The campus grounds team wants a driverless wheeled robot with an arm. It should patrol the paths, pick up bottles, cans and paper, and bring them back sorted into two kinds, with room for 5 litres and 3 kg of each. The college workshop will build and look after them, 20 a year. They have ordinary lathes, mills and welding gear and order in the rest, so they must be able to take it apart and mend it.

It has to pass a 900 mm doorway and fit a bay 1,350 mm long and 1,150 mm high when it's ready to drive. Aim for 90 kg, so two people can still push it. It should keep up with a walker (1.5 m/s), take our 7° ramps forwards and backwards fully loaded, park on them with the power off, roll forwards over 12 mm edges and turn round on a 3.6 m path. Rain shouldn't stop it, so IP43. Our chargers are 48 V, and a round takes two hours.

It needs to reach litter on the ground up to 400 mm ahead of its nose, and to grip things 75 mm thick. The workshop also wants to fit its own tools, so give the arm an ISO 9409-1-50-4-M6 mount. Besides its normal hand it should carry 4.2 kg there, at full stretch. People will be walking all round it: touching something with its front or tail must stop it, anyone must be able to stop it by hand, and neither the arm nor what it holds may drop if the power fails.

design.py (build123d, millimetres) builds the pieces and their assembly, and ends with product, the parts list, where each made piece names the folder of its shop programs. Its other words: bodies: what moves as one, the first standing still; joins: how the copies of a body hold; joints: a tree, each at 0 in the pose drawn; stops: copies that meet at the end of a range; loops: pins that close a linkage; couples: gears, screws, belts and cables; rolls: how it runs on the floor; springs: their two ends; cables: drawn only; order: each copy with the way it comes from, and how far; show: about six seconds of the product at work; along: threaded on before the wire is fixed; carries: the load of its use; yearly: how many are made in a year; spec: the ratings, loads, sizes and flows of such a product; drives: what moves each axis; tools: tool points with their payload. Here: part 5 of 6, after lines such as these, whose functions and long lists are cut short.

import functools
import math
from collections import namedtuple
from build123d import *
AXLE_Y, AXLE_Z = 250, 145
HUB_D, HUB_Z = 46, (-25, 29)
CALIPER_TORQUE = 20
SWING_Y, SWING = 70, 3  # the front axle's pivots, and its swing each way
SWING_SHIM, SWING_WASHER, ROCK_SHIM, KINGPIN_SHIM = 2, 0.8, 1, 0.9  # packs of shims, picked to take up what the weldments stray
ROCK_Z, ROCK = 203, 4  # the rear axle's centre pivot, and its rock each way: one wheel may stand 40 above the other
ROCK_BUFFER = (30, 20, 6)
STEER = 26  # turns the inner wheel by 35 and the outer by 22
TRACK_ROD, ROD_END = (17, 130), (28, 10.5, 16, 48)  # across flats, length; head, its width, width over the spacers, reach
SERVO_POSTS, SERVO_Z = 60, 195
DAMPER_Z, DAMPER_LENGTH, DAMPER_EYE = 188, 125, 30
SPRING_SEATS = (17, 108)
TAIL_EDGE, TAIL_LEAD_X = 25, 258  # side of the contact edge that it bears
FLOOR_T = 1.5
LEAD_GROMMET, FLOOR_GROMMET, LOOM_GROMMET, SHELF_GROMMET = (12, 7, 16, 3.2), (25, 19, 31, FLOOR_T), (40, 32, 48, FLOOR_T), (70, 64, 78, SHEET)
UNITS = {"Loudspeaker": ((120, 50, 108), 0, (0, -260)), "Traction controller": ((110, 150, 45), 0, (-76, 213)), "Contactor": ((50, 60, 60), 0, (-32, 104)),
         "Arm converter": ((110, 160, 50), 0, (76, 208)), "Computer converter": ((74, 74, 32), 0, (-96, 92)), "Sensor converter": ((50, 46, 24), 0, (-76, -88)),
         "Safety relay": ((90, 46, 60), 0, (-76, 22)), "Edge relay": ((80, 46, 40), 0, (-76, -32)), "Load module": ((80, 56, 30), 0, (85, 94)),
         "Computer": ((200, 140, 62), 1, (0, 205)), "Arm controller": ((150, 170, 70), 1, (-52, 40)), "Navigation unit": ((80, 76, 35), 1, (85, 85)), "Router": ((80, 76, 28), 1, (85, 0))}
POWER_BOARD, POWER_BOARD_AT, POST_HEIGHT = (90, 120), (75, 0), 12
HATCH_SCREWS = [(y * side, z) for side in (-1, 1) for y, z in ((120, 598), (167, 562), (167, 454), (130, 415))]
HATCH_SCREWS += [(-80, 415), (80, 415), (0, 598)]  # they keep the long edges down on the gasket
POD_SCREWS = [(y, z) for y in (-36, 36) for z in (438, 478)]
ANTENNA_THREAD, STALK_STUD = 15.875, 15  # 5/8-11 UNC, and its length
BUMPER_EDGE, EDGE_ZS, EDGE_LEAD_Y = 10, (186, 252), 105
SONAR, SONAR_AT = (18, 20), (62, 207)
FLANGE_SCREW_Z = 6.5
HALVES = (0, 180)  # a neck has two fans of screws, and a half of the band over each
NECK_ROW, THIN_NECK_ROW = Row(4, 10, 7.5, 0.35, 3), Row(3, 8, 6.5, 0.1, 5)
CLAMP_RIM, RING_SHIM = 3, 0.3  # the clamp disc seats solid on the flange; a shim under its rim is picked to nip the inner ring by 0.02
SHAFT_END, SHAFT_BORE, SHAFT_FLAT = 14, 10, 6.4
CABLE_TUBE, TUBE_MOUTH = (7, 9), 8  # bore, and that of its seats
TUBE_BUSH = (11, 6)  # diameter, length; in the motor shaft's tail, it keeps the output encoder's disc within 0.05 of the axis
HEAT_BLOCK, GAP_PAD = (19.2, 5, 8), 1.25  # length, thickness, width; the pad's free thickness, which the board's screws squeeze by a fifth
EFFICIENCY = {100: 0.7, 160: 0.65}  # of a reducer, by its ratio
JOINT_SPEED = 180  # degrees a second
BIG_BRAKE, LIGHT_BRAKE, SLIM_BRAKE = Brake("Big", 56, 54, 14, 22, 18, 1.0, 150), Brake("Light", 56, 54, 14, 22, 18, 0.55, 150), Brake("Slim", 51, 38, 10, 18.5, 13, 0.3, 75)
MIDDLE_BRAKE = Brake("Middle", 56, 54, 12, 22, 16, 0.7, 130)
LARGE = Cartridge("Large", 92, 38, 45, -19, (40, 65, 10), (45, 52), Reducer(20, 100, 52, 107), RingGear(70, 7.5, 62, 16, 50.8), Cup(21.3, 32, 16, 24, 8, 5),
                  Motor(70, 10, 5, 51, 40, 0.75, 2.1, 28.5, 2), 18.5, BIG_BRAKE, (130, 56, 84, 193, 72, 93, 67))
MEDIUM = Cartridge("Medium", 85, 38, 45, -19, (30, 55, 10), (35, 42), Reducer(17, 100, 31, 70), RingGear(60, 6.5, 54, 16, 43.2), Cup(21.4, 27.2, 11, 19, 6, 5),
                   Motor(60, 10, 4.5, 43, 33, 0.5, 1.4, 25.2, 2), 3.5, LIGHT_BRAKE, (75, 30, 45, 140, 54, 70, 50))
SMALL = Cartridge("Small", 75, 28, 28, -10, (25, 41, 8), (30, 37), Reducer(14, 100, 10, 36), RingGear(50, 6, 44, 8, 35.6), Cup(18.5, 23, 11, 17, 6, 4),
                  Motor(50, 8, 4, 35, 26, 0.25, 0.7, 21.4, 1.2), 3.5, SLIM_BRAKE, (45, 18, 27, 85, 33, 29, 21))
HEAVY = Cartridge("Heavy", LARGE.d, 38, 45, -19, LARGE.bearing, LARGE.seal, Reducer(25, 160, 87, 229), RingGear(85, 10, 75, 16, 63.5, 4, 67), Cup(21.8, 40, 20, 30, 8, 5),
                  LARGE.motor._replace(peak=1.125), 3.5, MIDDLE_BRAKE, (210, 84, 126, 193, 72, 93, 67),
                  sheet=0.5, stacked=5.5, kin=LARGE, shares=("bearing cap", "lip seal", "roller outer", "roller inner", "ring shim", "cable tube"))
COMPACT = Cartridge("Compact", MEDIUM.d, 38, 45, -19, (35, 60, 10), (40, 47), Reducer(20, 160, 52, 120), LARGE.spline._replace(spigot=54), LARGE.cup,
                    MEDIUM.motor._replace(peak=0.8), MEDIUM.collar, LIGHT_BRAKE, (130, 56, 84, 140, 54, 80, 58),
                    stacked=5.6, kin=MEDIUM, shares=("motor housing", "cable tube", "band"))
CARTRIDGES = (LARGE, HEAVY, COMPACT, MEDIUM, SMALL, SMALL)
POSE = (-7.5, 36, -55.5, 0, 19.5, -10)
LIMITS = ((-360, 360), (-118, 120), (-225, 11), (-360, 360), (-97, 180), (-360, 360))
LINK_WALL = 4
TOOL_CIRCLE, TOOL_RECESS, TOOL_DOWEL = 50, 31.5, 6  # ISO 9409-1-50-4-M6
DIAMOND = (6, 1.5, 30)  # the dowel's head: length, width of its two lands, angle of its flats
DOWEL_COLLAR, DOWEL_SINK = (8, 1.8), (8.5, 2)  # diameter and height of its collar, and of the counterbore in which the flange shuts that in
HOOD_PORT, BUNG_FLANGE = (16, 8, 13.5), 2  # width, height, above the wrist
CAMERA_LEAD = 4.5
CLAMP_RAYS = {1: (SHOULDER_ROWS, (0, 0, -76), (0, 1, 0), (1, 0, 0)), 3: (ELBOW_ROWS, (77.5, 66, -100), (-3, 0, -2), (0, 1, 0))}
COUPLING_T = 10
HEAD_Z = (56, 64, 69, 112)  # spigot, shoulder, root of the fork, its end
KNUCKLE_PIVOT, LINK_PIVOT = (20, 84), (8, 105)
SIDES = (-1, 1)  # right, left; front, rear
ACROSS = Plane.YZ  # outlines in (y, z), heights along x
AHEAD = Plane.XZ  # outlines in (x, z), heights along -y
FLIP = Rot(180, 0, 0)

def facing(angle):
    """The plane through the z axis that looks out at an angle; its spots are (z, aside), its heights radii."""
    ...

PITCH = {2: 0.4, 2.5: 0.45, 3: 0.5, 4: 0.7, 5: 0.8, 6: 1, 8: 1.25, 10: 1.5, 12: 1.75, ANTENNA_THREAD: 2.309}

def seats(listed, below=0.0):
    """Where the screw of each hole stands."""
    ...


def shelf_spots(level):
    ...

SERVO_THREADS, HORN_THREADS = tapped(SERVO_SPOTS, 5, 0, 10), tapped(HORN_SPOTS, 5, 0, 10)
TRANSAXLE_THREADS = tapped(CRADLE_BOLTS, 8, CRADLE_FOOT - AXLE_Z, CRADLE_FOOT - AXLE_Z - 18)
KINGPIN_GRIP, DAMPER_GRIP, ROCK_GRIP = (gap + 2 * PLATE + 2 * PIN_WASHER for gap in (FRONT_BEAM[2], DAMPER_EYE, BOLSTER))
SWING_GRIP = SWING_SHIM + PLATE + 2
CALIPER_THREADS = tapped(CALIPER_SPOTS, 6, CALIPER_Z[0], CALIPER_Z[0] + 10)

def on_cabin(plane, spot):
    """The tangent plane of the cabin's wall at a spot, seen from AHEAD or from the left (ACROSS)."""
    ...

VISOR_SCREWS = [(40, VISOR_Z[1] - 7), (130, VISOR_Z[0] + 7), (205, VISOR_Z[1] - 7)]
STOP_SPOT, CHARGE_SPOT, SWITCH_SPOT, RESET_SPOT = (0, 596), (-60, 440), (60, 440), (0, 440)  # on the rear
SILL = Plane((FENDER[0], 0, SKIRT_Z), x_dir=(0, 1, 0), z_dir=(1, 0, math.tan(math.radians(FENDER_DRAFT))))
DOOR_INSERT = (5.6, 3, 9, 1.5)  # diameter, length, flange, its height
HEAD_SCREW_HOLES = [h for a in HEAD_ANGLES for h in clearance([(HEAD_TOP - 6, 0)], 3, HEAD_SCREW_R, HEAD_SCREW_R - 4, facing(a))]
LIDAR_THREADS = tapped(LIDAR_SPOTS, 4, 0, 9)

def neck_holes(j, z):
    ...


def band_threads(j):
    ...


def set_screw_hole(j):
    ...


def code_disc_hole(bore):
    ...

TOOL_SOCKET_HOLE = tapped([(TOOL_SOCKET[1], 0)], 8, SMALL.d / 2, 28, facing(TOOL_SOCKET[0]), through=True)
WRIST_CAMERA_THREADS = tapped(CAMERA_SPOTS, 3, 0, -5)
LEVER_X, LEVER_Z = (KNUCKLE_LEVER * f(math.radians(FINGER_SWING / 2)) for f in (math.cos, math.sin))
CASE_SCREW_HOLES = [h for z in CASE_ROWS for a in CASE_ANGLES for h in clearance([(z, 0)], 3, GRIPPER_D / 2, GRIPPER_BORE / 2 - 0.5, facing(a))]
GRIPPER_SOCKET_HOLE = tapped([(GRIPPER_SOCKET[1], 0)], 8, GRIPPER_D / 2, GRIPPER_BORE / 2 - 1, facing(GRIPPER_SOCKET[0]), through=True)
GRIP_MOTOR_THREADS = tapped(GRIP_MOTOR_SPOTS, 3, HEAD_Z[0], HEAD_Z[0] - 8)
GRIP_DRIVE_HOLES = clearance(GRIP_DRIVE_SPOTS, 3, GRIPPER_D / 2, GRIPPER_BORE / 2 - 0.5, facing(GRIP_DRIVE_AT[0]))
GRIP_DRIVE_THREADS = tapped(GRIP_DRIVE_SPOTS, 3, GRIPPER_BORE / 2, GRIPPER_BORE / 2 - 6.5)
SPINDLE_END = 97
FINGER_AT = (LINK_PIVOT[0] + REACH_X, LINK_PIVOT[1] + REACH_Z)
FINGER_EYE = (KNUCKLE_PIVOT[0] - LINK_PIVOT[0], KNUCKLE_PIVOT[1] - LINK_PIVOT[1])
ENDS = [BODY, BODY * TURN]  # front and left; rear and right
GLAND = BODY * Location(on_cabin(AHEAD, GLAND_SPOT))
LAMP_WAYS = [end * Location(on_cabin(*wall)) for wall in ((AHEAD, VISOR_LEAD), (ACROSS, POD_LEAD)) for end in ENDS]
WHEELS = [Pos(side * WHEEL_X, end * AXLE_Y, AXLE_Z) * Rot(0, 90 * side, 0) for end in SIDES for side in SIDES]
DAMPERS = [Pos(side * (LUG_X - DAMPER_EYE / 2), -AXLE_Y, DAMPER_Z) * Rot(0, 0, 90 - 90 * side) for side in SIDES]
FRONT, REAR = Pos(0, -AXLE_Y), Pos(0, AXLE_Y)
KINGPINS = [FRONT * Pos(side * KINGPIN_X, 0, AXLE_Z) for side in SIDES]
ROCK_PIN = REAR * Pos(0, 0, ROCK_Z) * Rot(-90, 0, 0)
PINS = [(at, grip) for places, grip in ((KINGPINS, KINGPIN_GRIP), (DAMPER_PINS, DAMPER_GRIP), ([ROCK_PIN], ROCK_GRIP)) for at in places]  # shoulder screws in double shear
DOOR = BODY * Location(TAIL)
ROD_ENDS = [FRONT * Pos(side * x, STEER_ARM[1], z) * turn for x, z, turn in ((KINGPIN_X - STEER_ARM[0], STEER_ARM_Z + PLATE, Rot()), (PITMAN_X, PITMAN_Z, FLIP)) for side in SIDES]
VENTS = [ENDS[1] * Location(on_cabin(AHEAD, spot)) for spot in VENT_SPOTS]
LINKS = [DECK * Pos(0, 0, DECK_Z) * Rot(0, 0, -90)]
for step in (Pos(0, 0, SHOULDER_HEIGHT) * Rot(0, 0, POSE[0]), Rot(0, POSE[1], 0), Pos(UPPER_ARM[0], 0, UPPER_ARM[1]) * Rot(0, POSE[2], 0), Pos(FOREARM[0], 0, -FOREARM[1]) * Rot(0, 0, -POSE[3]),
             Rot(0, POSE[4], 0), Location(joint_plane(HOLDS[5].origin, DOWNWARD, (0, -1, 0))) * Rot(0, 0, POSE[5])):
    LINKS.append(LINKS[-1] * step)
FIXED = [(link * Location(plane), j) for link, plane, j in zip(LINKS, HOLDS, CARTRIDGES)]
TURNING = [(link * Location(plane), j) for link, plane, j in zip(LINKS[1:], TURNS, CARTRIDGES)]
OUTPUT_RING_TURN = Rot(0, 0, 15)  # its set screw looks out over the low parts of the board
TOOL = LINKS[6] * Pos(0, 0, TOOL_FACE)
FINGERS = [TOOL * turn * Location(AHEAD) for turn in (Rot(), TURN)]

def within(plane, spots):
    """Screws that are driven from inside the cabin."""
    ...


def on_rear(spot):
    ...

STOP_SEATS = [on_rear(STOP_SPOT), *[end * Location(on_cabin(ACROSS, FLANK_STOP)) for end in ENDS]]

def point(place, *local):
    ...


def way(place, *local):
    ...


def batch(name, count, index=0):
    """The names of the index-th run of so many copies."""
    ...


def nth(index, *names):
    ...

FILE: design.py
def sized(k, *names, count=1):
    """Joint k's copies of pieces that come in several sizes."""
    copies = []
    for name in names:
        *before, size = (j.kin if name in j.shares else j for j in CARTRIDGES[:k + 1])
        copies += batch(f"{size.name} {name}", count, before.count(size))
    return copies


def female(listed):
    return [{"male": False, "d": h.d, "pitch": PITCH[h.d], "from": list(h.at), "to": list(h.at + h.along * h.depth)} for h in listed if h.kind == "tap"]


def thread(d, start, end, male=True, pitch=None):
    return [{"male": male, "d": d, "pitch": pitch or PITCH[d], "from": [0, 0, start], "to": [0, 0, end]}]


def made(material, finish, *names, **more):
    return {name: {"folder": name.lower().replace(" ", "_"), "material": material, "finish": finish, **more} for name in names}


def standard(size, *names, **more):
    return {name: {"bought": size, **more} for name in names}


stainless = functools.partial(standard, material="stainless steel 304", finish="stainless steel")
plated = functools.partial(standard, finish="zinc steel")


def bought(what, material, finish, grams, threads=None):
    return {"bought": what, "material": material, "finish": finish, "grams": grams, **({"threads": threads} if threads else {})}


ALUMINIUM, STEEL = "aluminium 6061-T6", "mild steel S235"
WHITE, BLACK = "#f2f3f5 paint", "#141416 paint"
TRANSAXLE = "transaxle with brushless motor 48 V 400 W, 22 to 1 gearbox, limited-slip differential, encoder and power-off brake with freewheel lever, IP65"
SERVO = "geared steering servo 48 V 100 W, 20 N m, with absolute encoder and CAN drive, IP65"
DAMPER = "coil-over shock absorber with bump rubber, eyes 125 apart, stroke 19, spring 24 N/mm of free length 102"
STOP = "emergency stop button 22 mm, twist release, 2 NC, 48 V 3 A, IP65"
LIDAR_UNIT = "spinning lidar, 32 beams, 114 x 108, 12 V 13 W, with supply and Ethernet sockets"
ANTENNA = "GNSS survey antenna 150, 5/8-11 mount, TNC"
BRAKE = "spring-applied brake for hollow shafts, {0.torque} N m, 24 V 6 W, {0.d} x {0.length}, with a flat for leads"
GRIP_MOTOR = "brushless servo gear motor 38 mm, 24 V 30 W, 500 rpm, 0.5 N m, with encoder and M6 lead screw"
BUSH = bought("PTFE-lined flanged bush 10 x 12 x 9", "bronze", "bronze", 4)
PIECES = {
    **made(STEEL, BLACK, "Rail", "Cross tube", "Drop post", "Deck beam", "Tube sleeve", "Hanger", "Damper tower", "Sill stay", "Front beam", "Fork plate", "Leading link", "Damper lug", "Tower cap",
           "Bolster", "Pivot plate", "Tail tube", "Tray lug", "Cradle", "Pivot boss", "Beam sleeve", "Knuckle block", "Stub axle", "Steering arm", "Caliper lug", "Link gusset", "Tail guard"),
    **made("stainless steel 420", "stainless steel", "Wheel disc"),
    **made(STEEL, "zinc steel", "Pitman arm"),
    **made("stainless steel 303", "stainless steel", "Antenna stalk", "Hub spacer"),
    **made("aluminium 5052-H32", "aluminium", "Battery tray", "Lower shelf", "Upper shelf", "Cabin floor"),
    **made(ALUMINIUM, "aluminium", "Rack post", "Top plate", "Servo plate", "Servo post", "Track rod", "Front hub", "Rear hub", "Rim", "Lidar plate", "Bin carrier", "Deck lip", "Tool flange", "Gripper coupling", "Heat block"),
    **made(ALUMINIUM, "polished aluminium", "Hub cap"),
    **made(ALUMINIUM, WHITE, "Mast", "Arm base"),
    **made("aluminium A356", WHITE, "Shoulder", "Upper arm", "Elbow", "Forearm", "Wrist"),
    **made(ALUMINIUM, "#17171a anodised", "Deck plate", "Gripper case", "Gripper head", "Finger"),
    **made("aluminium 7075-T6", "#17171a anodised", "Finger knuckle", "Finger link"),
    **made("brass C360", "brass", "Crosshead"),
    **made("acetal (POM)", "black plastic", "Knuckle spacer", "Link spacer"),
    **made("rubber EPDM", "black rubber", "Finger pad"),
    **made("ASA", "#f2f3f5 plastic", "Body", "Hatch", "Battery door", "Roof lid"),
    **made("ASA", "#10141a plastic", "Roof border"),
    **made("PA12", WHITE, "Mast collar", "Mast head", "Deck cover", "Bin housing", "Wrist hood"),
    **made("PA12", BLACK, "Side pod", "Left visor", "Right visor", "Antenna foot", "Left bumper", "Right bumper"),
    **made("PA12", "#b9b6b0 plastic", "Hatch frame", "Bin liner", "Hood base", "Motor plug", "Middle motor plug", "Long motor plug"),
    **made("FR4", "green", "Power board", "Drive board"),
    **made("acrylic", "#dcdcdc plastic", "Pod panel"),
    **made("acrylic", "#1c1450 plastic", "Front window", folder="window"),
    **made("acrylic", "#5a0c10 plastic", "Rear window", folder="window"),
    # Screws that end in metal are set with medium threadlocker; those that pass the body's wall are bedded in sealant
    **standard("ISO4762 M2.5x6", "Board screw", "Power board screw"), **standard("ISO4762 M2.5x8", "Short motor screw"), **standard("ISO4762 M2.5x10", "Motor screw"), **standard("ISO4762 M2.5x25", "Long motor screw"),
    **stainless("ISO4762 M3x8", "Hood screw", "Camera screw"), **stainless("ISO4762 M3x14", "Lip screw"), **stainless("ISO4762 M3x20", "Gripper motor screw"),
    **stainless("ISO4762 M4x12", "Mast screw", "Unit screw", "Battery screw"), **standard("ISO4762 M4x16", "Small flexspline screw"), **stainless("ISO4762 M4x20", "Lidar screw"),
    **standard("ISO4762 M5x16", "Flexspline screw", "Roof screw", "Arm foot screw"), **stainless("ISO4762 M5x16", "Pitman screw", "Servo screw"), **stainless("ISO4762 M5x20", "Guard screw"),
    **stainless("ISO4762 M6x10", "Tray bolt"), **stainless("ISO4762 M6x16", "Shelf screw", "Caliper screw"), **stainless("ISO4762 M6x20", "Coupling screw", "Stalk screw"),
    **plated("ISO4762 M8x20", "Top plate screw"), **plated("ISO4762 M8x45", "Rack bolt", "Deck bolt"), **plated("ISO4762 M8x55", "Cradle bolt"), **plated("ISO4762 M8x90", "Servo bolt"),
    **plated("ISO4017 M8x20", "Wheel bolt"),
    **stainless("ISO7380 M3x4", "Band screw"), **stainless("ISO7380 M3x8", "Case screw"), **stainless("ISO7380 M3x10", "Head screw"), **standard("ISO7380 M3x12", "Spline screw"),
    **stainless("ISO7380 M4x10", "Door screw"), **stainless("ISO7380 M5x10", "Bin screw", "Wheel disc screw"), **stainless("ISO7380 M5x12", "Sill screw", "Border screw"),
    **standard("ISO7380 M3x16", "Compact spline screw"), **standard("ISO7380 M4x20", "Heavy spline screw"), **standard("ISO10642 M3x8", "Small housing screw"),
    **standard("ISO10642 M3x10", "Bearing cap screw"), **standard("ISO10642 M4x10", "Housing screw", "Flange screw"), **standard("ISO4026 M3x4", "Wave set screw"),
    **standard("ISO4026 M2x4", "Motor ring screw", "Output ring screw"),
    **stainless("TAPPING 2.9x13", "Hatch screw", "Visor screw", "Hood cap screw"), **stainless("TAPPING 4.2x13", "Pod screw"), **stainless("TAPPING 4.2x25", "Cover screw", "Antenna foot screw"),
    **stainless("TAPPING 5.5x25", "Fan screw"),
    **standard("CLINCH M4", "Unit nut"), **plated("ISO4032 M10", "Rod nut"), **plated("ISO7040 M8", "Pivot nut", "Servo nut"), **plated("ISO7040 M12", "Axle nut"),
    **plated("ISO7089 M8", "Pivot nut washer"), **plated("ISO7089 M10", "Pivot washer"), **plated("ISO7089 M12", "Axle washer"),
    **{name: bought(f"hardened dowel pin {d} m6 x {length}, ISO 8734", "stainless steel 420", "stainless steel", grams) for name, d, length, grams in (
        ("Fork pin", 4, 40, 3.9), ("Knuckle pin", 4, 18, 1.8), ("Link pin", 4, 26, 2.5))},
    "Tool dowel": bought(f"hardened diamond locating pin, head {TOOL_DOWEL} f7 x {DIAMOND[0]}, collar {DOWEL_COLLAR[0]}, shank {TOOL_DOWEL} m6 x {COUPLING_T - DOWEL_SINK[1]}", "stainless steel 420", "stainless steel", 3.3),
    **standard("BEARING 6003", "Wheel bearing inner", "Wheel bearing outer"), **standard("BEARING 6802", "Motor bearing inner", "Motor bearing outer"),
    **dict.fromkeys(("Swing bush", "Kingpin bush", "Rock bush"), BUSH),
    **{name: bought(f"pack of shim rings 10 x 18, {height} thick, in steps of 0.1", "stainless steel", "stainless steel", 1.4 * height) for name, height in (
        ("Swing shim", SWING_SHIM), ("Swing washer", SWING_WASHER), ("Rock shim", ROCK_SHIM), ("Kingpin shim", KINGPIN_SHIM))},
    "Rod end": bought("rod end ISO 12240-4 K, bore 10, male M10, PTFE-lined, with spacers", "alloy steel", "zinc steel", 65, thread(10, -20, -ROD_END[3])),
    "Rock buffer": bought("self-adhesive rubber buffer {} x {} x {}".format(*ROCK_BUFFER), "rubber EPDM", "black rubber", 4),
    "Door insert": bought("knurled, flanged press-in insert M4 for plastics", "brass", "brass", 1, thread(4, -DOOR_INSERT[1], DOOR_INSERT[3], False)),
    **{name: bought(f"shoulder screw ISO 7379 10 x {length}, M8", "alloy steel", "zinc steel", grams, thread(8, -length, -length - 13)) for name, length, grams in (
        ("Swing screw", SWING_GRIP, 22), ("Rod screw", ROD_END[2], 25), ("Damper screw", DAMPER_GRIP, 45), ("Kingpin", KINGPIN_GRIP, 51), ("Rock pin", ROCK_GRIP, 57))},
    **{name: bought(f"hexagon standoff M2.5 x {height}, stud 6", "brass", "brass", height / 6, thread(2.5, 0, -6) + thread(2.5, height, height - 7, False)) for name, height in (
        ("Board post", SLIM_BRAKE.post), ("Middle board post", MIDDLE_BRAKE.post), ("Long board post", BIG_BRAKE.post), ("Power board post", POST_HEIGHT))},
    "Bearing shim": bought("shim ring for the outer ring of a 6802, 21 x 23.8, 0.8 to 1.0 thick", "spring steel", "steel", 0.7),
    "Tube bush": bought("dry-running polymer sleeve bush {} x {} x {}, high-speed grade, for 3 m/s".format(CABLE_TUBE[1], *TUBE_BUSH), "PEEK", "black plastic", 0.3),
    "Thermal pad": bought(f"insulating thermal gap pad, soft silicone, 6 W/mK, {GAP_PAD} thick, adhesive on one side, cut to shape", "silicone", "grey rubber", 0.5),
    "Phase pin": bought("gold-plated contact pin 2 mm with solder cup, 24 A", "brass", "gold", 0.4),
    "Phase socket": bought("gold-plated receptacle for a pin of 2 mm, 24 A, soldered through the board", "brass", "gold", 0.3),
    "Roof post": bought("hexagon standoff M5 x 20, tapped through", "brass", "brass", 6, thread(5, 0, 20, False)),
    "Hub key": bought("parallel key DIN 6885 A 5 x 5 x 25", "steel C45", "steel", 5),

    **{name: bought("push-in rubber grommet, {4} for a {0} mm hole, {0} x {1}, {3:g} mm panel".format(*size, kind), "rubber EPDM", "black rubber", grams) for name, size, kind, grams in (
        ("Floor grommet", FLOOR_GROMMET, "blind,", 3), ("Loom grommet", LOOM_GROMMET, "blind,", 6), ("Shelf grommet", SHELF_GROMMET, "open,", 9))},
    **{name: bought(f"self-adhesive {what}, closed-cell EPDM", "foam", "black rubber", grams) for name, what, grams in (
        ("Floor seal", f"edge seal 14 x 10 for sheet of {FLOOR_T}", 45), ("Hatch gasket", "foam tape 8 x 6", 7), ("Roof gasket", "foam tape 8 x 6", 12))},
    "Lead grommet": bought("push-in membrane grommet for a hole of 12 and a lead of 3, IP67", "rubber EPDM", "black rubber", 1),
    "Hood grommet": bought(f"push-in membrane grommet for a hole of 12 and a lead of {CAMERA_LEAD}, IP67", "rubber EPDM", "#9aa0aa rubber", 1),
    "Port bung": bought("oval rubber blanking grommet {} x {}".format(*HOOD_PORT), "rubber EPDM", "black rubber", 1),
    "Lead bush": bought("insulating shoulder bush 3.2 x 4.8 x 6, flange 8", "PA6", "white plastic", 0.1),
    "Lead clamp": bought("screw-in cable clamp, eye 11, stud M4", "PA6", "white plastic", 1, thread(4, 0.4, -LINK_WALL - 1)),
    "Grille mesh": bought("self-adhesive, water-repellent acoustic mesh, open to air, 370 x 41", "fabric", "grey plastic", 3),
    "Cable gland": bought("long-thread nylon gland M16 x 1.5 x 13, for cables of 4 to 8, IP68", "PA6", "#d8dadc plastic", 6, thread(16, 0, -12, pitch=1.5)),
    "Gland nut": bought("locknut M16 x 1.5, nylon", "PA6", "#d8dadc plastic", 1.2, thread(16, 0, 5, False, 1.5)),
    **dict.fromkeys(("Panel nut", "Arm socket nut"), bought("panel nut M22 x 1", "PA6", "black plastic", 2, thread(22, 0, 5, False, 1))),
    "Stop button": bought(STOP, "PA6", "red plastic", 28, thread(22, 0, -14, pitch=1.5)), "Stop contacts": bought(STOP, "PA6", "black plastic", 24),
    "Stop nut": bought("fixing ring M22 x 1.5", "PA6", "black plastic", 2, thread(22, 0, 6, False, 1.5)),
    "Main switch": bought("latching push switch 22 mm, 60 V 10 A, IP67", "stainless steel", "stainless steel", 40, thread(22, 0, -14, pitch=1)),
    "Reset button": bought("momentary push button 22 mm, 60 V 1 A, IP67", "stainless steel", "stainless steel", 40, thread(22, 0, -14, pitch=1)),
    "Charging socket": bought("charging socket 22 mm, 3 poles, touch-proof, 60 V 10 A, IP67", "PA6", "black plastic", 25, thread(22, 0, -14, pitch=1)),
    "Arm socket": bought("round socket 22 mm with angled plug, 4 poles, 24 V 20 A, IP67", "PA6", "black plastic", 35, thread(22, 0, -14, pitch=1)),
    "Fan": bought("axial fan 80 x 80 x 25, 12 V 2.4 W, 70 m3/h", "PBT-GF30", "black plastic", 80),
    "Fan filter": bought("louvred guard with filter mat, for a frame of 80, IP54", "PA6", "#d8dadc plastic", 35),
    "Tyre": bought("flat-free tyre 290 x 76 for a rim of 202, 75 kg", "rubber", "black rubber", 1300),
    "Caliper": bought(f"floating spring-applied disc brake caliper, {CALIPER_TORQUE} N m on a disc of 140 x 2, released by 48 V 10 W or by hand, IP65", "aluminium", BLACK, 700, female(CALIPER_THREADS)),
    "Transaxle": bought(TRANSAXLE, "aluminium", "dark grey paint", 8200, female(TRANSAXLE_THREADS)),
    "Half shaft": bought(TRANSAXLE, "alloy steel", "steel", 330, thread(12, HUB_Z[1] - 1, HUB_Z[1] + 19.2)),
    "Steering servo": bought(SERVO, "aluminium", BLACK, 950, female(SERVO_THREADS)),
    "Steering output": bought(SERVO, "alloy steel", "steel", 200, female(HORN_THREADS)),
    # The springs carry 260 N each at mid-stroke
    **{f"Front damper {part}": bought(DAMPER, *words) for part, *words in (("body", "steel", BLACK, 190), ("rod", "steel", "chrome", 110), ("spring", "spring steel", BLACK, 90))},
    "Battery": bought("slide-in lithium iron phosphate battery 48 V 24 Ah with protection board, thermistor and 40 A fuse, sealed to IP67", "steel", "dark blue paint", 11000),
    **{name: bought(what, "aluminium", finish, grams) for name, what, finish, grams in (
        ("Loudspeaker", "active loudspeaker 12 V 10 W", BLACK, 450), ("Traction controller", "brushless motor controller 48 V 30 A with three brake outputs, stop input and CAN", "aluminium", 750),
        ("Safety relay", "two-channel safety relay 48 V 3 W with monitored reset, enable input, feedback loop, instant and delayed contacts", "yellow paint", 250),
        ("Edge relay", "safety relay for three loops of contact edges 8k2, two NC contacts, 48 V 2 W", "yellow paint", 130),
        ("Load module", "power distribution module 12 V 15 A with eight fused, switched outputs, CAN", BLACK, 140),
        ("Contactor", "safety contactor 48 V 60 A, two channels, with mirror contacts and timed pre-charge, coil 2 W", BLACK, 320), ("Arm converter", "DC converter 48 V to 24 V 500 W with braking clamp", "aluminium", 1100),
        ("Computer converter", "DC converter 48 V to 12 V 150 W", "aluminium", 290), ("Sensor converter", "DC converter 48 V to 5 V 25 W", "aluminium", 90),
        ("Computer", "fanless computer 12 V 60 W with CAN, digital inputs and outputs", "dark grey paint", 1900), ("Arm controller", "robot arm controller 24 V 15 W with stop input and a 20 A electronic fuse for its bus", "grey paint", 1500),
        ("Navigation unit", "dual-antenna GNSS receiver with inertial unit, 12 V 3 W", "aluminium", 250), ("Router", "wireless router with Ethernet switch, 12 V 6 W", BLACK, 220))},
    "Lidar base": bought(LIDAR_UNIT, "aluminium", "aluminium", 400, female(LIDAR_THREADS)), "Lidar window": bought(LIDAR_UNIT, "PC", "#08080c plastic", 600), "Lidar cap": bought(LIDAR_UNIT, "aluminium", "aluminium", 130),
    "Antenna base": bought(ANTENNA, "aluminium", "#22252a paint", 260, thread(ANTENNA_THREAD, -12, 0, False)), "Antenna dome": bought(ANTENNA, "ASA", "#e9ecf8 plastic", 120),
    "Mast camera": bought("barrel camera 19 x 30, USB, 5 V 1 W", "aluminium", BLACK, 25),
    "Wrist camera": bought("stereo depth camera 36 x 36 x 23, USB, 5 V 2 W", "aluminium", BLACK, 55, female(WRIST_CAMERA_THREADS)),
    "Wrist lamp": bought("LED spot 16 mm, 5 V 0.5 W", "aluminium", BLACK, 5),
    **dict.fromkeys(("Sonar", "Tail sonar"), bought("ultrasonic sensor {} x {}, 5 V 0.1 W, IP67".format(*SONAR), "PBT", "black plastic", 12)),
    # Each contact edge is a hollow profile, drawn solid
    **{name: bought(f"self-adhesive safety contact edge {side} x {side}, {length} long, ISO 13856-2, switching within {side / 5:g}, for a loop that ends in 8k2, IP67", "rubber EPDM", "black rubber", grams) for name, side, length, grams in (
        ("Bumper edge", BUMPER_EDGE, 660, 45), ("Tail edge", TAIL_EDGE, "with two moulded corners, 842", 265))},
    "Lamp strip": bought("flexible LED matrix strip 30 x 380, 12 V 4 W", "polyimide", "black plastic", 45),
    "Pod lamp": bought("LED panel 70 x 200, 12 V 2 W", "aluminium", "white plastic", 60),
    "Tool socket": bought("round socket M8 with plug, 4 poles, 24 V 3 A", "brass", "nickel", 8, thread(8, 0, -5)),
    "Gripper socket": bought("round socket M8 with moulded plug, 4 poles, 24 V 3 A", "PA6", "black plastic", 10, thread(8, 0, -5)),
    "Gripper drive": bought("miniature brushless driver module 24 V 2 A, RS-485", "aluminium", BLACK, 8, female(GRIP_DRIVE_THREADS)),
    "Gripper motor": bought(GRIP_MOTOR, "steel", "steel", 190, female(GRIP_MOTOR_THREADS)),
    "Gripper spindle": bought(GRIP_MOTOR, "stainless steel", "stainless steel", 12, thread(6, HEAD_Z[2], SPINDLE_END)),
    **{f"{size.name} brake {part}": bought(BRAKE.format(size), "steel", *words) for size in (BIG_BRAKE, MIDDLE_BRAKE, LIGHT_BRAKE, SLIM_BRAKE) for part, *words in (("body", "zinc steel", size.grams), ("disc", "blackened steel", size.grams / 7.5))},
    **{name: bought(f"nonius encoder disc 30, 32 and 31 pole pairs, on a hub bored {bore}", "aluminium", "dark grey paint", 5.5, female(code_disc_hole(bore))) for name, bore in (
        ("Motor encoder ring", SHAFT_END), ("Output encoder ring", CABLE_TUBE[1]))},
}
for j in (LARGE, HEAVY, COMPACT, MEDIUM, SMALL):
    reducer = f"strain wave reducer, high-torque cup component set {j.reducer.size}, {j.reducer.ratio} to 1, {j.reducer.rated} N m, wave generator bored {SHAFT_END}"
    motor = f"frameless torque motor {j.motor.d} x {j.motor.stack}, bore {j.motor.bore}, {j.motor.rated} N m, wound for 24 V"
    if j.stacked:
        reducer += ", with a spigot on each face"
        motor += f" and {j.reducer.ratio * JOINT_SPEED // 6} rpm"
    roller = "crossed roller bearing {} x {} x {}".format(*j.bearing)
    units = (("circular spline", reducer, "cast iron", "grey steel"), ("flexspline", reducer, "alloy steel", "steel"), ("wave generator", reducer, "bearing steel", "steel"),
             ("stator", motor, "laminated silicon steel", "copper"), ("rotor", motor, "steel", "nickel"), ("roller outer", roller, "bearing steel", "steel"), ("roller inner", roller, "bearing steel", "steel"))
    PIECES |= {f"{j.name} {name}": bought(*words, grams, female(set_screw_hole(j)) * (name == "wave generator")) for (name, *words), grams in zip(units, j.grams)}
    PIECES |= made(ALUMINIUM, "aluminium", *[f"{j.name} {name}" for name in ("gear housing", "bearing cap", "output flange", "motor shield", "motor housing")]) | made("stainless steel 304", "stainless steel", f"{j.name} cable tube")
    PIECES |= made("stainless steel 303", "stainless steel", f"{j.name} clamp disc", f"{j.name} motor shaft") | made("aluminium 5052-H32", "aluminium", f"{j.name} band")
    PIECES[f"{j.name} lip seal"] = bought("shaft seal {} x {} x 4".format(*j.seal), "rubber NBR", "black rubber", 3)
    PIECES[f"{j.name} ring shim"] = bought(f"shim ring {j.bearing[0]} x {j.bearing[0] + 2 * CLAMP_RIM}, 0.2 to 0.4 thick, in steps of 0.02", "spring steel", "steel", 0.8)
    for name in j.shares:
        del PIECES[f"{j.name} {name}"]

# ---------------------------------------------------------------- Bodies, joins and joints

BODIES, JOINS, JOINTS, LOOPS, COUPLES, DRIVES, STOPS, SPRINGS = {"chassis": ["Rail-1"]}, [], [], [], [], [], [], []
HANDS = ("right", "left")
WHEEL_NAMES = [f"{end} {hand} wheel" for end in ("front", "rear") for hand in HANDS]
ARM_BODIES = ["chassis", "shoulder", "upper arm", "elbow", "forearm", "wrist", "tool"]
ARM_LINKS = nth(0, "Arm base", "Shoulder", "Upper arm", "Elbow", "Forearm", "Wrist", "Tool flange")


def carry(body, *lists):
    BODIES.setdefault(body, []).extend(copy for copies in lists for copy in copies)


def join(how, firsts, seconds):
    JOINS.extend([a, b, how] for a in firsts for b in seconds)


def joint(name, on, moves, place, kind="hinge", axis=(0, 0, 1), **more):
    JOINTS.append({"name": name, "type": kind, "on": on, "moves": moves, "at": point(place), "axis": way(place, *axis), **more})


def kit(j):
    """Name and count of the small parts that differ from size to size."""
    small = j is SMALL
    post, plug = {SLIM_BRAKE: ("Board post", "Motor plug"), MIDDLE_BRAKE: ("Middle board post", "Middle motor plug")}.get(j.brake, ("Long board post", "Long motor plug"))
    return {"cup screws": ("Small flexspline screw" if small else "Flexspline screw", j.cup.screws), "spline screws": (f"{j.name} spline screw" if j.stacked else "Spline screw", j.spline.screws),
            "motor screws": ("Long motor screw" if j is LARGE else "Short motor screw" if j.stacked else "Motor screw", 4), "posts": (post, 3),
            "housing screws": ("Housing screw" if j.row is NECK_ROW else "Small housing screw", 2 * j.row.fan),
            "brake": (f"{j.brake.name} brake body", 1), "brake disc": (f"{j.brake.name} brake disc", 1), "plug": (plug, 1),
            "heat block": ("Heat block", 0 if small else 1), "pad": ("Thermal pad", 0 if small else 1)}


def from_kit(k, *parts):
    """Joint k's copies of them."""
    copies = []
    for part in parts:
        *before, (name, count) = (kit(j)[part] for j in CARTRIDGES[:k + 1])
        first = sum(n for other, n in before if other == name)
        copies += batch(name, first + count)[first:]
    return copies


# The frame and the axles are MIG welded
join("weld", batch("Rail", 2), batch("Cross tube", 3) + nth(0, "Bolster", "Tail tube"))
join("weld", ["Bolster-1"], batch("Pivot plate", 2))
join("weld", ["Tail tube-1"], batch("Tray lug", 2))
join("weld", ["Front beam-1"], batch("Fork plate", 4) + batch("Leading link", 2) + batch("Link gusset", 2) + batch("Beam sleeve", 2))
join("weld", ["Cradle-1"], ["Pivot boss-1"] + batch("Beam sleeve", 6)[2:])
join("press", ["Pivot boss-1"], batch("Rock bush", 2))
join("glue", ["Cradle-1"], batch("Rock buffer", 2))
carry("front axle", nth(0, "Front beam", "Servo plate", "Steering servo"), batch("Pivot washer", 8), *[batch(name, 4) for name in ("Fork plate", "Kingpin shim", "Servo screw", "Damper lug", "Pivot nut washer", "Pivot nut")],
      *[batch(name, 2) for name in ("Leading link", "Link gusset", "Swing bush", "Damper screw", "Kingpin", "Beam sleeve", "Servo post", "Servo bolt", "Servo nut")])
carry("rear axle", nth(0, "Transaxle", "Cradle", "Pivot boss"), batch("Beam sleeve", 6)[2:], batch("Cradle bolt", 4), batch("Rock bush", 2), batch("Rock buffer", 2))
carry("pitman", nth(0, "Pitman arm", "Steering output"), batch("Pitman screw", 4), batch("Rod screw", 2, 1))
joint("front swing", "chassis", "front axle", Pos(0, -SWING_Y, AXLE_Z), axis=(-1, 0, 0), range=[-SWING, SWING])
joint("rear rock", "chassis", "rear axle", ROCK_PIN, range=[-ROCK, ROCK])
joint("steer", "front axle", "pitman", FRONT * Pos(0, 0, SERVO_Z + 14), range=[-STEER, STEER])
DRIVES.append({"joint": "steer", "by": ["Steering servo-1", "Steering output-1"], "rated": 20, "peak": 40, "speed": 90, "brake": False})
for n, hand in enumerate(HANDS):
    join("weld", nth(n, "Rail"), nth(n, "Hanger", "Damper tower"))
    join("weld", nth(n, "Tower cap"), nth(n, "Damper tower") + nth(n + 4, "Damper lug"))
    join("weld", nth(n, "Drop post"), ["Cross tube-1"] + nth(n, "Deck beam"))
    join("weld", nth(n, "Hanger"), nth(n, "Sill stay"))
    join("weld", nth(n, "Rail"), batch("Tube sleeve", 2, n))
    join("weld", nth(n, "Deck beam"), batch("Tube sleeve", 2, n + 2))
    join("weld", nth(n, "Fork plate"), nth(n, "Damper lug") + nth(n + 2, "Damper lug"))
    join("weld", nth(n, "Leading link"), nth(n, "Link gusset"))
    join("weld", nth(n, "Knuckle block"), nth(n, "Stub axle", "Steering arm", "Caliper lug"))
    join("press", nth(n, "Knuckle block"), batch("Kingpin bush", 2, n))
    join("press", nth(n, "Leading link"), nth(n, "Swing bush"))
    join("press", nth(n, "Front hub"), batch("Wheel bearing outer", 2, n))
    carry(f"{hand} knuckle", nth(n, "Knuckle block", "Stub axle", "Steering arm", "Caliper lug", "Caliper", "Rod screw", "Hub spacer", "Axle washer", "Axle nut"),
          *[batch(name, 2, n) for name in ("Kingpin bush", "Wheel bearing inner", "Caliper screw")])
    carry(f"{hand} track rod", nth(n, "Track rod"), batch("Rod end", 2, n), batch("Rod nut", 2, n))
    carry(WHEEL_NAMES[n], nth(n, "Front hub", "Wheel disc"), batch("Wheel bearing outer", 2, n), batch("Wheel disc screw", 5, n))
    carry(WHEEL_NAMES[n + 2], nth(n, "Rear hub", "Half shaft", "Hub key"), nth(n + 2, "Axle washer", "Axle nut"))
    joint(f"{hand} kingpin", "front axle", f"{hand} knuckle", KINGPINS[n])
    joint(f"{hand} track rod", "pitman", f"{hand} track rod", ROD_ENDS[n + 2] * Pos(0, 0, 5))
    LOOPS.append({"between": [f"{hand} track rod", f"{hand} knuckle"], "at": point(ROD_ENDS[n], 0, 0, 5), "axis": [0, 0, 1]})
    joint(WHEEL_NAMES[n], f"{hand} knuckle", WHEEL_NAMES[n], Pos(WHEELS[n].position), axis=(1, 0, 0))
    joint(WHEEL_NAMES[n + 2], "rear axle", WHEEL_NAMES[n + 2], Pos(WHEELS[n + 2].position), axis=(1, 0, 0))
    DRIVES.append({"joint": WHEEL_NAMES[n + 2], "by": ["Transaxle-1"] + nth(n, "Half shaft"), "rated": 12, "peak": 35, "speed": 790, "brake": True, "with": WHEEL_NAMES[3 - n]})
    join("glue", ["Body-1"], nth(n, "Hatch frame"))
    join("glue", nth(n, "Hatch frame"), nth(n, "Hatch gasket"))
    join("snap", ["Body-1"], nth(n, "Lead grommet"))
    join("snap", nth(n, "Hatch"), nth(n + 2, "Lead grommet"))
    join("glue", nth(n, "Side pod"), nth(n, "Pod lamp", "Pod panel"))
    join("glue", nth(n, "Left visor", "Right visor"), nth(n, "Lamp strip") + [("Front window-1", "Rear window-1")[n]])
    join("glue", [f"{hand.title()} bumper-1"], nth(n, "Sonar") + batch("Bumper edge", 2, n))
    join("glue", nth(n, "Bin housing"), batch("Bumper edge", 2, n))
    join("rests", nth(n, "Bin liner"), nth(n, "Bin housing"))
for n, wheel in enumerate(WHEEL_NAMES):
    carry(wheel, nth(n, "Rim", "Tyre", "Hub cap"), batch("Wheel bolt", 5, n))
    join("press", nth(n, "Rim"), nth(n, "Tyre", "Hub cap"))
DAMPER_PARTS = [nth(n, *[f"Front damper {part}" for part in ("body", "rod", "spring")]) for n in (0, 1)]
for n, (damper_body, damper_rod, damper_spring) in enumerate(DAMPER_PARTS):
    damper = f"front {HANDS[n]} damper"
    carry(damper, [damper_body, damper_spring])
    carry(f"{damper} rod", [damper_rod])
    joint(f"{damper} eye", "front axle", damper, DAMPERS[n], axis=(1, 0, 0))
    joint(f"{damper} stroke", damper, f"{damper} rod", DAMPERS[n] * Pos(0, 0, 60), "slide")
    LOOPS.append({"between": [f"{damper} rod", "chassis"], "at": point(DAMPERS[n], 0, 0, DAMPER_LENGTH), "axis": [1, 0, 0]})
    SPRINGS.append({"copy": damper_spring, "from": [damper, point(DAMPERS[n], 0, 0, SPRING_SEATS[0])], "to": [f"{damper} rod", point(DAMPERS[n], 0, 0, SPRING_SEATS[1])]})
STOPS += [{"joint": "front swing", "at": side * SWING, "between": DAMPER_PARTS[0][:2]} for side in SIDES]
STOPS += [{"joint": "rear rock", "at": -side * ROCK, "between": nth(n, "Rock buffer", "Rail")} for n, side in enumerate(SIDES)]
join("glue", ["Roof lid-1"], ["Roof border-1"])
join("glue", ["Mast-1"], ["Mast collar-1"])
join("glue", ["Body-1"], nth(0, "Roof gasket", "Grille mesh"))
join("glue", ["Cabin floor-1"], ["Floor seal-1"])
join("glue", ["Top plate-1"], batch("Lead bush", 2))
join("snap", ["Cabin floor-1"], batch("Floor grommet", 2) + ["Loom grommet-1"])
join("snap", ["Upper shelf-1"], batch("Shelf grommet", 2))
join("press", ["Body-1"], batch("Door insert", 4))
join("snap", ["Body-1"], ["Lead grommet-5"])
join("glue", ["Body-1"], batch("Tail sonar", 2))
join("glue", ["Tail guard-1"], ["Tail edge-1"])


def on_shelf(name, level):
    """The copies of a unit's screw or nut that belong to one shelf."""
    first = level * len(shelf_spots(0))
    return batch(name, first + len(shelf_spots(level)))[first:]


for level, name in enumerate(("Lower shelf-1", "Upper shelf-1")):
    join("press", [name], on_shelf("Unit nut", level))
join("glue", ["Mast head-1"], ["Mast camera-1"])

for k, (place, j) in enumerate(FIXED):
    name, rotor = f"J{k + 1}", f"J{k + 1} rotor"
    carry(ARM_BODIES[k], sized(k, "gear housing", "bearing cap", "lip seal", "roller outer", "circular spline", "motor shield", "motor housing", "stator"), nth(k, "Bearing shim", "Drive board"),
          from_kit(k, "spline screws", "motor screws", "brake", "plug", "heat block", "pad", "posts", "housing screws"), *[batch(*run, k) for run in (("Bearing cap screw", 8), ("Motor bearing outer", 2), ("Phase pin", 3), ("Phase socket", 3), ("Board screw", 3))])
    carry(ARM_BODIES[k + 1], [ARM_LINKS[k + 1]], sized(k, "roller inner", "output flange", "ring shim", "clamp disc", "cable tube", "flexspline"), nth(k, "Output encoder ring", "Output ring screw"), from_kit(k, "cup screws"),
          batch("Flange screw", 6, k), sized(k, "band", count=2), batch("Band screw", 2, k))
    carry(rotor, sized(k, "motor shaft", "rotor", "wave generator"), nth(k, "Wave set screw", "Tube bush", "Motor encoder ring", "Motor ring screw"), from_kit(k, "brake disc"), batch("Motor bearing inner", 2, k))
    join("glue", sized(k, "motor housing"), sized(k, "stator") + from_kit(k, "plug"))
    join("glue", from_kit(k, "plug"), batch("Phase pin", 3, k))
    join("glue", from_kit(k, "heat block"), from_kit(k, "brake", "pad"))  # to the brake with heat-conducting epoxy
    join("solder", nth(k, "Drive board"), batch("Phase socket", 3, k))
    join("glue", sized(k, "motor shaft"), sized(k, "rotor"))
    join("glue", sized(k, "cable tube"), sized(k, "output flange"))
    join("press", sized(k, "motor shaft"), batch("Motor bearing inner", 2, k) + sized(k, "wave generator") + nth(k, "Tube bush"))
    join("press", sized(k, "bearing cap"), sized(k, "lip seal"))
    joint(name, ARM_BODIES[k], ARM_BODIES[k + 1], place, range=[limit - POSE[k] for limit in LIMITS[k]])
    joint(rotor, ARM_BODIES[k], rotor, place * Pos(0, 0, j.stack_z))
    COUPLES.append({"follows": rotor, "drive": name, "ratio": -j.reducer.ratio, "between": sized(k, "wave generator", "flexspline"), "unit": True})
    rated, peak = (min(getattr(j.reducer, duty), round(j.reducer.ratio * EFFICIENCY[j.reducer.ratio] * getattr(j.motor, duty))) for duty in ("rated", "peak"))
    DRIVES.append({"joint": name, "by": sized(k, "stator", "rotor"), "rated": rated, "peak": peak, "speed": JOINT_SPEED, "brake": True})
for n, k in enumerate(CLAMP_RAYS):
    carry(ARM_BODIES[k], nth(n, "Lead clamp"))
carry("wrist", nth(0, "Wrist hood", "Hood base", "Port bung", "Hood grommet", "Wrist camera", "Wrist lamp"), *[batch(name, 2) for name in ("Hood screw", "Hood cap screw", "Camera screw")])
join("glue", ["Wrist hood-1"], ["Wrist lamp-1"])
join("snap", ["Wrist hood-1"], nth(0, "Port bung", "Hood grommet"))

GRIP_SHUT = round(2 * LEVER_Z / PITCH[6] * 360)  # turns of the spindle, in degrees
carry("tool", nth(0, "Tool socket", "Tool dowel", "Gripper coupling", "Gripper case", "Gripper socket", "Gripper head", "Gripper motor", "Gripper drive"), batch("Case screw", 10), batch("Link spacer", 2),
      *[batch(name, 4) for name in ("Coupling screw", "Gripper motor screw", "Fork pin", "Knuckle spacer")])
carry("spindle", ["Gripper spindle-1"])
carry("crosshead", ["Crosshead-1"])
join("press", ["Gripper coupling-1"], ["Tool dowel-1"])
join("press", ["Gripper head-1"], batch("Fork pin", 4))
joint("grip", "tool", "spindle", TOOL * Pos(0, 0, HEAD_Z[0]), range=[0, GRIP_SHUT])
joint("crosshead", "tool", "crosshead", TOOL * Pos(0, 0, KNUCKLE_PIVOT[1]), "slide")
COUPLES.append({"follows": "crosshead", "drive": "grip", "ratio": -PITCH[6] / 360, "between": ["Crosshead-1", "Gripper spindle-1"]})
DRIVES.append({"joint": "grip", "by": ["Gripper motor-1", "Gripper spindle-1"], "rated": 0.5, "peak": 0.8, "speed": 3000, "brake": False})
for n, place in enumerate(FINGERS):
    knuckle, link, finger = (f"{name} {n + 1}" for name in ("finger knuckle", "finger link", "finger"))
    carry(knuckle, nth(n, "Finger knuckle"))
    carry(link, batch("Finger link", 2, n), nth(n, "Link pin"))
    carry(finger, nth(n, "Finger", "Knuckle pin", "Finger pad"))
    join("press", nth(n, "Link pin"), batch("Finger link", 2, n))
    join("press", nth(n, "Knuckle pin"), nth(n, "Finger"))
    join("glue", nth(n, "Finger pad"), nth(n, "Finger"))
    joint(knuckle, "tool", knuckle, place * Pos(*KNUCKLE_PIVOT))
    joint(link, "tool", link, place * Pos(*LINK_PIVOT))
    joint(finger, knuckle, finger, place * Pos(*FINGER_AT) * Pos(*FINGER_EYE))
    LOOPS.append({"between": [finger, link], "at": point(place, *FINGER_AT, 0), "axis": way(place)})
    LOOPS.append({"between": ["crosshead", knuckle], "type": "slot", "at": point(place, KNUCKLE_PIVOT[0] - LEVER_X, KNUCKLE_PIVOT[1] + LEVER_Z, 0), "axis": way(place), "along": way(place, 1, 0, 0)})

# ---------------------------------------------------------------- Order of assembly

TOP, BOTTOM, BEFORE, BEHIND = [0, 0, 1], [0, 0, -1], [0, -1, 0], [0, 1, 0]
OUTBOARD = ([-1, 0, 0], [1, 0, 0])


def put(copies, direction=None, travel=60):
    return {"put": copies, **({"from": direction, "travel": travel} if direction else {})}


def aside(name, steps, direction, travel):
    """A group that is built on the bench, and the step that brings it in."""
    return [{"group": name, "steps": steps}, put([f"@{name}"], direction, travel)]


def singly(copies, places, travel=20):
    """Steps for copies that each go in along their own axis."""
    return [put([copy], way(place), travel) for copy, place in zip(copies, places)]


def frame_steps():
    return [put(["Rail-1"]), put(batch("Cross tube", 3) + ["Bolster-1"], OUTBOARD[1]), put(["Rail-2"], OUTBOARD[1]), put(["Tail tube-1"], BEHIND),
            put(batch("Drop post", 2) + batch("Hanger", 2) + batch("Pivot plate", 2), BOTTOM), put(batch("Deck beam", 2), BOTTOM), put(batch("Damper tower", 2) + batch("Tube sleeve", 8), TOP),
            put(batch("Tower cap", 2), TOP), put(batch("Damper lug", 2, 2), BOTTOM), *[put(nth(n, "Sill stay", "Tray lug"), OUTBOARD[n]) for n in (0, 1)],
            put(["Battery tray-1"], BOTTOM), *[put(batch("Tray bolt", 2, n), OUTBOARD[n]) for n in (0, 1)], put(batch("Rack post", 4), TOP), put(batch("Rack bolt", 4), BOTTOM)]


def rack_steps():
    steps = []
    floor = [put(["Cabin floor-1"]), {"put": ["Floor seal-1"], "in_place": "wound"}, put(batch("Floor grommet", 2) + ["Loom grommet-1"], TOP, 10)]
    fittings = ([*aside("floor", floor, TOP, 60), put(batch("Power board post", 4), TOP), put(["Power board-1"], TOP), put(batch("Power board screw", 4), TOP)], [put(batch("Shelf grommet", 2), TOP, 10)])
    for level, name in enumerate(("Lower shelf", "Upper shelf")):
        shelf = [put(nth(0, name)), put(on_shelf("Unit nut", level), BOTTOM), *fittings[level], put(nth(0, *[unit for unit in UNITS if UNITS[unit][1] == level]), TOP), put(on_shelf("Unit screw", level), TOP, 120)]
        steps += aside(name.lower(), shelf, TOP, 400) + [put(batch("Shelf screw", 2, 2 * level + n), OUTBOARD[1 - n], 30) for n in (0, 1)]
    return steps + aside("mast", [put(["Top plate-1"]), put(batch("Lead bush", 2), BOTTOM), put(["Mast-1"], TOP), put(batch("Mast screw", 4), BOTTOM)], TOP, 60) + [put(batch("Top plate screw", 4), TOP)]


def pin_steps(k, pin):
    """The k-th shoulder screw in double shear, with its washers and nut."""
    head, tip = way(PINS[k][0]), way(PINS[k][0], 0, 0, -1)
    return [put(nth(2 * k + 1, "Pivot washer"), head, 14), put(pin, head, PINS[k][1] + 15), put(nth(2 * k, "Pivot washer"), tip, 18), *[put([copy], tip, 14) for copy in nth(k, "Pivot nut washer", "Pivot nut")]]


def axle_steps():
    front = [put(["Front beam-1"]), put(batch("Beam sleeve", 2), TOP), put(batch("Leading link", 2), BEHIND), put(batch("Link gusset", 2), BOTTOM),
             put(batch("Fork plate", 2), TOP), put(batch("Fork plate", 2, 1), BOTTOM), put(batch("Damper lug", 4), TOP)]
    cradle = [put(["Cradle-1"]), put(batch("Beam sleeve", 6)[2:], TOP), put(["Pivot boss-1"], BEHIND), put(["Rock bush-1"], BEFORE), put(["Rock bush-2"], BEHIND), put(batch("Rock buffer", 2), TOP)]
    rear = [put(["Transaxle-1", *batch("Half shaft", 2)])]
    for n, hand in enumerate(HANDS):
        out, inward = OUTBOARD[n], OUTBOARD[1 - n]
        bearing = lambda i: nth(2 * n + i, "Wheel bearing inner", "Wheel bearing outer")
        front += [put(nth(n, "Swing bush"), inward), put(DAMPER_PARTS[n], TOP), *pin_steps(n + 2, nth(n, "Damper screw"))]
        front += aside(f"{hand} knuckle", [put(nth(n, "Knuckle block")), put(nth(n, "Stub axle"), out), put(nth(n, "Steering arm"), BEHIND), put(nth(n, "Caliper lug"), BEFORE),
                                            put(nth(2 * n, "Kingpin bush"), BOTTOM), put(nth(2 * n + 1, "Kingpin bush"), TOP)], out, 80)
        front += [put(batch("Kingpin shim", 2, n), out, 30), *pin_steps(n, nth(n, "Kingpin"))]
        front += aside(f"{hand} hub", [put(nth(n, "Front hub")), put(bearing(0), inward), put(nth(n, "Hub spacer"), out), put(bearing(1), out),
                                        put(nth(n, "Wheel disc"), inward), put(batch("Wheel disc screw", 5, n), inward)], out, 100)
        front += [put(nth(n, "Axle washer"), out), put(nth(n, "Axle nut"), out), put(nth(n, "Caliper"), BEFORE), put(batch("Caliper screw", 2, n), inward)]
        rear += [put(nth(n, "Hub key"), way(WHEELS[n + 2], 1, 0, 0)), put(nth(n, "Rear hub"), out, 100), put(nth(n + 2, "Axle washer"), out), put(nth(n + 2, "Axle nut"), out)]
    servo = [put(nth(0, "Steering servo", "Steering output")), put(["Servo plate-1"], BOTTOM), put(batch("Servo screw", 4), BOTTOM), put(["Pitman arm-1"], BOTTOM), put(batch("Pitman screw", 4), BOTTOM)]
    front += [put(batch("Servo post", 2), TOP), *aside("steering", servo, TOP, 200), put(batch("Servo bolt", 2), TOP, 110), put(batch("Servo nut", 2), BOTTOM)]
    for n, hand in enumerate(HANDS):
        ends = [step for i, out in enumerate((OUTBOARD[n], OUTBOARD[1 - n])) for step in aside(f"rod end {2 * n + i + 1}", [put(nth(2 * n + i, "Rod end")), put(nth(2 * n + i, "Rod nut"), [-v for v in out])], out, 30)]
        front += aside(f"{hand} track rod", [put(nth(n, "Track rod")), *ends], BEHIND, 160)
        front += [put(nth(n, "Rod screw"), TOP), put(nth(n + 2, "Rod screw"), BOTTOM)]
    steps = aside("front axle", front, BOTTOM, 260) + [put(batch("Swing shim", 2), BOTTOM)]
    for n in (0, 1):
        steps += [put(nth(n, "Swing washer"), OUTBOARD[n]), put(nth(n, "Swing screw"), OUTBOARD[n]), *pin_steps(n + 4, nth(n + 2, "Damper screw"))]
    steps += aside("cradle", cradle, BOTTOM, 120) + [put(batch("Rock shim", 2), BOTTOM), *pin_steps(6, ["Rock pin-1"])]
    return steps + aside("rear axle", rear, BOTTOM, 160) + [put(batch("Cradle bolt", 4), TOP)]


def by_hatch(copies, n, *along):
    """Screws that are driven up into the roof, through the open hatch."""
    return {"put": copies, "path": [[0, 0, -110], *along, [200 * SIDES[n], 0, 0]]}


def body_steps():
    shell = [put(["Body-1"])]
    for n, end in enumerate(ENDS):
        out = way(end, 0, -1, 0)
        shell += [{"put": nth(n, "Hatch frame"), "path": [way(end, -150, 0, 0), [0, 0, -560]]}, put(nth(n, "Hatch gasket"), way(end, 1, 0, 0)), put(nth(n, "Lead grommet"), way(LAMP_WAYS[n]), 10),
                  put(nth(n, "Left visor"), out, 150), put(nth(n, "Right visor"), out, 150)]
        shell += singly(batch("Visor screw", 6, n), [end * seat for seat in within(AHEAD, [(side * x, z) for side in SIDES for x, z in VISOR_SCREWS])])
        shell += [put(nth(n, "Lamp strip"), out, 100), put([("Front window-1", "Rear window-1")[n]], out, 100)]
    fittings = [on_rear(spot) for spot in (STOP_SPOT, CHARGE_SPOT, SWITCH_SPOT, RESET_SPOT)]
    shell += singly(nth(0, "Cable gland", "Stop button", "Charging socket", "Main switch", "Reset button"), [GLAND, *fittings], 60)
    shell += singly(nth(0, "Gland nut", "Stop nut") + batch("Panel nut", 3) + ["Stop contacts-1"], [place * FLIP for place in (GLAND, *fittings, fittings[0])], 50)
    for n, vent in enumerate(VENTS):
        shell += [put(nth(n, "Fan"), way(vent, 0, 0, -1)), put(nth(n, "Fan filter"), way(vent)), put(batch("Fan screw", 4, n), way(vent))]
    shell += [put(batch("Door insert", 4), way(DOOR, 0, 0, -1), 10), put(batch("Tail sonar", 2) + ["Lead grommet-5"], way(DOOR), 30), put(["Grille mesh-1"], BEHIND), put(["Roof gasket-1"], TOP)]
    roof = [put(["Roof border-1"]), put(batch("Roof post", 4), BOTTOM), put(batch("Border screw", 4), TOP)]
    steps = aside("body", shell, TOP, 720) + [put(nth(n, "Sill screw"), way(end * Location(SILL))) for n, end in enumerate(ENDS)]
    steps += aside("roof", roof + [put(["Roof lid-1"], TOP, 100)], TOP, 160) + [*[by_hatch(batch("Roof screw", 2, n), n) for n in (0, 1)], put(["Mast collar-1"], TOP, 120)]
    for n, hand in enumerate(HANDS):
        steps += aside(f"{hand} stalk", [put(nth(n, "Antenna foot")), put(nth(n, "Antenna stalk"), TOP), put(nth(n, "Stalk screw"), BOTTOM)], TOP, 60) + [by_hatch(batch("Antenna foot screw", 2, n), n, [0, -180, 0])]
    for n, end in enumerate(ENDS):
        out = way(end, 1, 0, 0)
        hatch = [put(nth(n, "Hatch")), put(nth(n + 2, "Lead grommet"), way(LAMP_WAYS[n + 2]), 10), put(nth(n, "Side pod"), out),
                 *singly(batch("Pod screw", 4, n), [end * seat for seat in within(ACROSS, POD_SCREWS)]), put(nth(n, "Pod lamp"), out), put(nth(n, "Pod panel"), out),
                 *singly(nth(n + 1, "Stop button"), [STOP_SEATS[n + 1]], 60), *singly(nth(n + 1, "Stop nut", "Stop contacts"), [STOP_SEATS[n + 1] * FLIP] * 2, 50)]
        steps += aside(f"{HANDS[1 - n]} hatch", hatch, out, 160) + singly(batch("Hatch screw", len(HATCH_SCREWS), n), [end * Location(on_cabin(ACROSS, spot)) for spot in HATCH_SCREWS])
    steps += [put(["Mast head-1"], TOP), put(batch("Mast screw", 4, 1), TOP, 120), put(["Mast camera-1"], BEFORE)]
    steps += aside("lidar", [put(nth(0, "Lidar base", "Lidar window", "Lidar cap")), put(["Lidar plate-1"], BOTTOM), put(batch("Lidar screw", 4), BOTTOM)], TOP, 60)
    return steps + singly(batch("Head screw", 4), seats(HEAD_SCREW_HOLES)) + [put(nth(n, "Antenna base", "Antenna dome"), TOP) for n in (0, 1)]

def joint_steps(k):
    """Builds cartridge k on the bench, screws it into its link, and adds the next link and the band."""
    (place, j), turning = FIXED[k], TURNING[k][0]
    out, back = way(place), way(place, 0, 0, -1)
    bearing = lambda i: nth(2 * k + i, "Motor bearing inner", "Motor bearing outer")
    rotor = [put(sized(k, "motor shaft")), put(nth(k, "Tube bush"), back), put(sized(k, "rotor"), out), put(bearing(0), out), put(bearing(1), back)]
    stator = [put(sized(k, "motor housing")), put(sized(k, "stator"), out), put(nth(k, "Bearing shim"), out)]
    nose = [put(sized(k, "motor shield"), out), put(sized(k, "wave generator"), out), put(nth(k, "Wave set screw"), way(place, 1, 0, 0))]
    spline_screws = put(from_kit(k, "spline screws"), back)
    if j.stacked:  # the motor's housing covers the spline's screws; two guide pins in the shield's threads lead it over the magnets
        motor = [*aside(f"J{k + 1} rotor", rotor + nose, back, 60), spline_screws, *aside(f"J{k + 1} stator", stator, back, 60)]
    else:
        motor = [spline_screws, *aside(f"J{k + 1} motor", stator + aside(f"J{k + 1} rotor", rotor, out, 80) + nose, back, 60)]
    unit = [put(sized(k, "gear housing")), put(sized(k, "roller outer", "roller inner"), out), put(sized(k, "bearing cap"), out), put(batch("Bearing cap screw", 8, k), out), put(sized(k, "lip seal"), out),
            put(sized(k, "output flange"), out), *aside(f"J{k + 1} clamp", [put(sized(k, "clamp disc")), put(sized(k, "ring shim"), out)], back, 60),
            put(sized(k, "flexspline", "circular spline"), back), put(from_kit(k, "cup screws"), back),
            *motor, put(from_kit(k, "motor screws"), back), put(from_kit(k, "brake", "brake disc"), back),
            *aside(f"J{k + 1} plug", [put(from_kit(k, "plug")), put(batch("Phase pin", 3, k), back)], back, 60), *[put([copy], back) for copy in from_kit(k, "heat block", "pad")],
            put(nth(k, "Motor encoder ring"), back), put(nth(k, "Motor ring screw"), way(place, 1, 0, 0)), put(from_kit(k, "posts"), back),
            *aside(f"J{k + 1} board", [put(nth(k, "Drive board")), put(batch("Phase socket", 3, k), out)], back, 60), put(batch("Board screw", 3, k), back),
            put(sized(k, "cable tube"), out, 130), put(nth(k, "Output encoder ring"), back), put(nth(k, "Output ring screw"), way(place * OUTPUT_RING_TURN, 1, 0, 0))]
    radial = lambda at, listed: [at * seat for seat in seats(listed)]
    return [*aside(f"J{k + 1} cartridge", unit, out, 110), *singly(from_kit(k, "housing screws"), radial(place, neck_holes(j, j.screw_z))),
            put([ARM_LINKS[k + 1]], out, 14), *singly(batch("Flange screw", 6, k), radial(turning, neck_holes(j, FLANGE_SCREW_Z))),
            *singly(sized(k, "band", count=2), [turning * Location(facing(a)) for a in HALVES], 50), *singly(batch("Band screw", 2, k), radial(turning, band_threads(j)))]


def gripper_steps():
    out, back = way(TOOL), way(TOOL, 0, 0, -1)
    head = [put(["Gripper head-1"]), put(nth(0, "Gripper motor", "Gripper spindle"), back), put(batch("Gripper motor screw", 4), out, 70), put(["Crosshead-1"], out)]
    for n, place in enumerate(FINGERS):
        side, across = way(place, 1, 0, 0), way(place)
        head += [put(nth(n, "Finger knuckle"), side), put(batch("Knuckle spacer", 2, n), side), put(nth(2 * n, "Fork pin"), across), put(batch("Finger link", 2, n), out), put(nth(n, "Link spacer"), out),
                 put(nth(2 * n + 1, "Fork pin"), across), put(nth(n, "Finger"), out), put(nth(n, "Knuckle pin", "Link pin"), across), put(nth(n, "Finger pad"), way(place, -1, 0, 0), 20)]
    screws = singly(batch("Case screw", 10), [TOOL * seat for seat in seats(CASE_SCREW_HOLES + GRIP_DRIVE_HOLES)])
    case = [put(["Gripper case-1"]), put(["Gripper drive-1"], out), *screws[8:]]
    return [*singly(["Tool socket-1"], [LINKS[6] * seats(TOOL_SOCKET_HOLE)[0]]), *aside("coupling", [put(["Gripper coupling-1"]), put(["Tool dowel-1"], back)], out, 60),
            put(batch("Coupling screw", 4), out), *aside("gripper case", case, out, 60), *screws[:4],
            *singly(["Gripper socket-1"], [TOOL * seats(GRIPPER_SOCKET_HOLE)[0]]), *aside("gripper head", head, out, 60), *screws[4:8]]
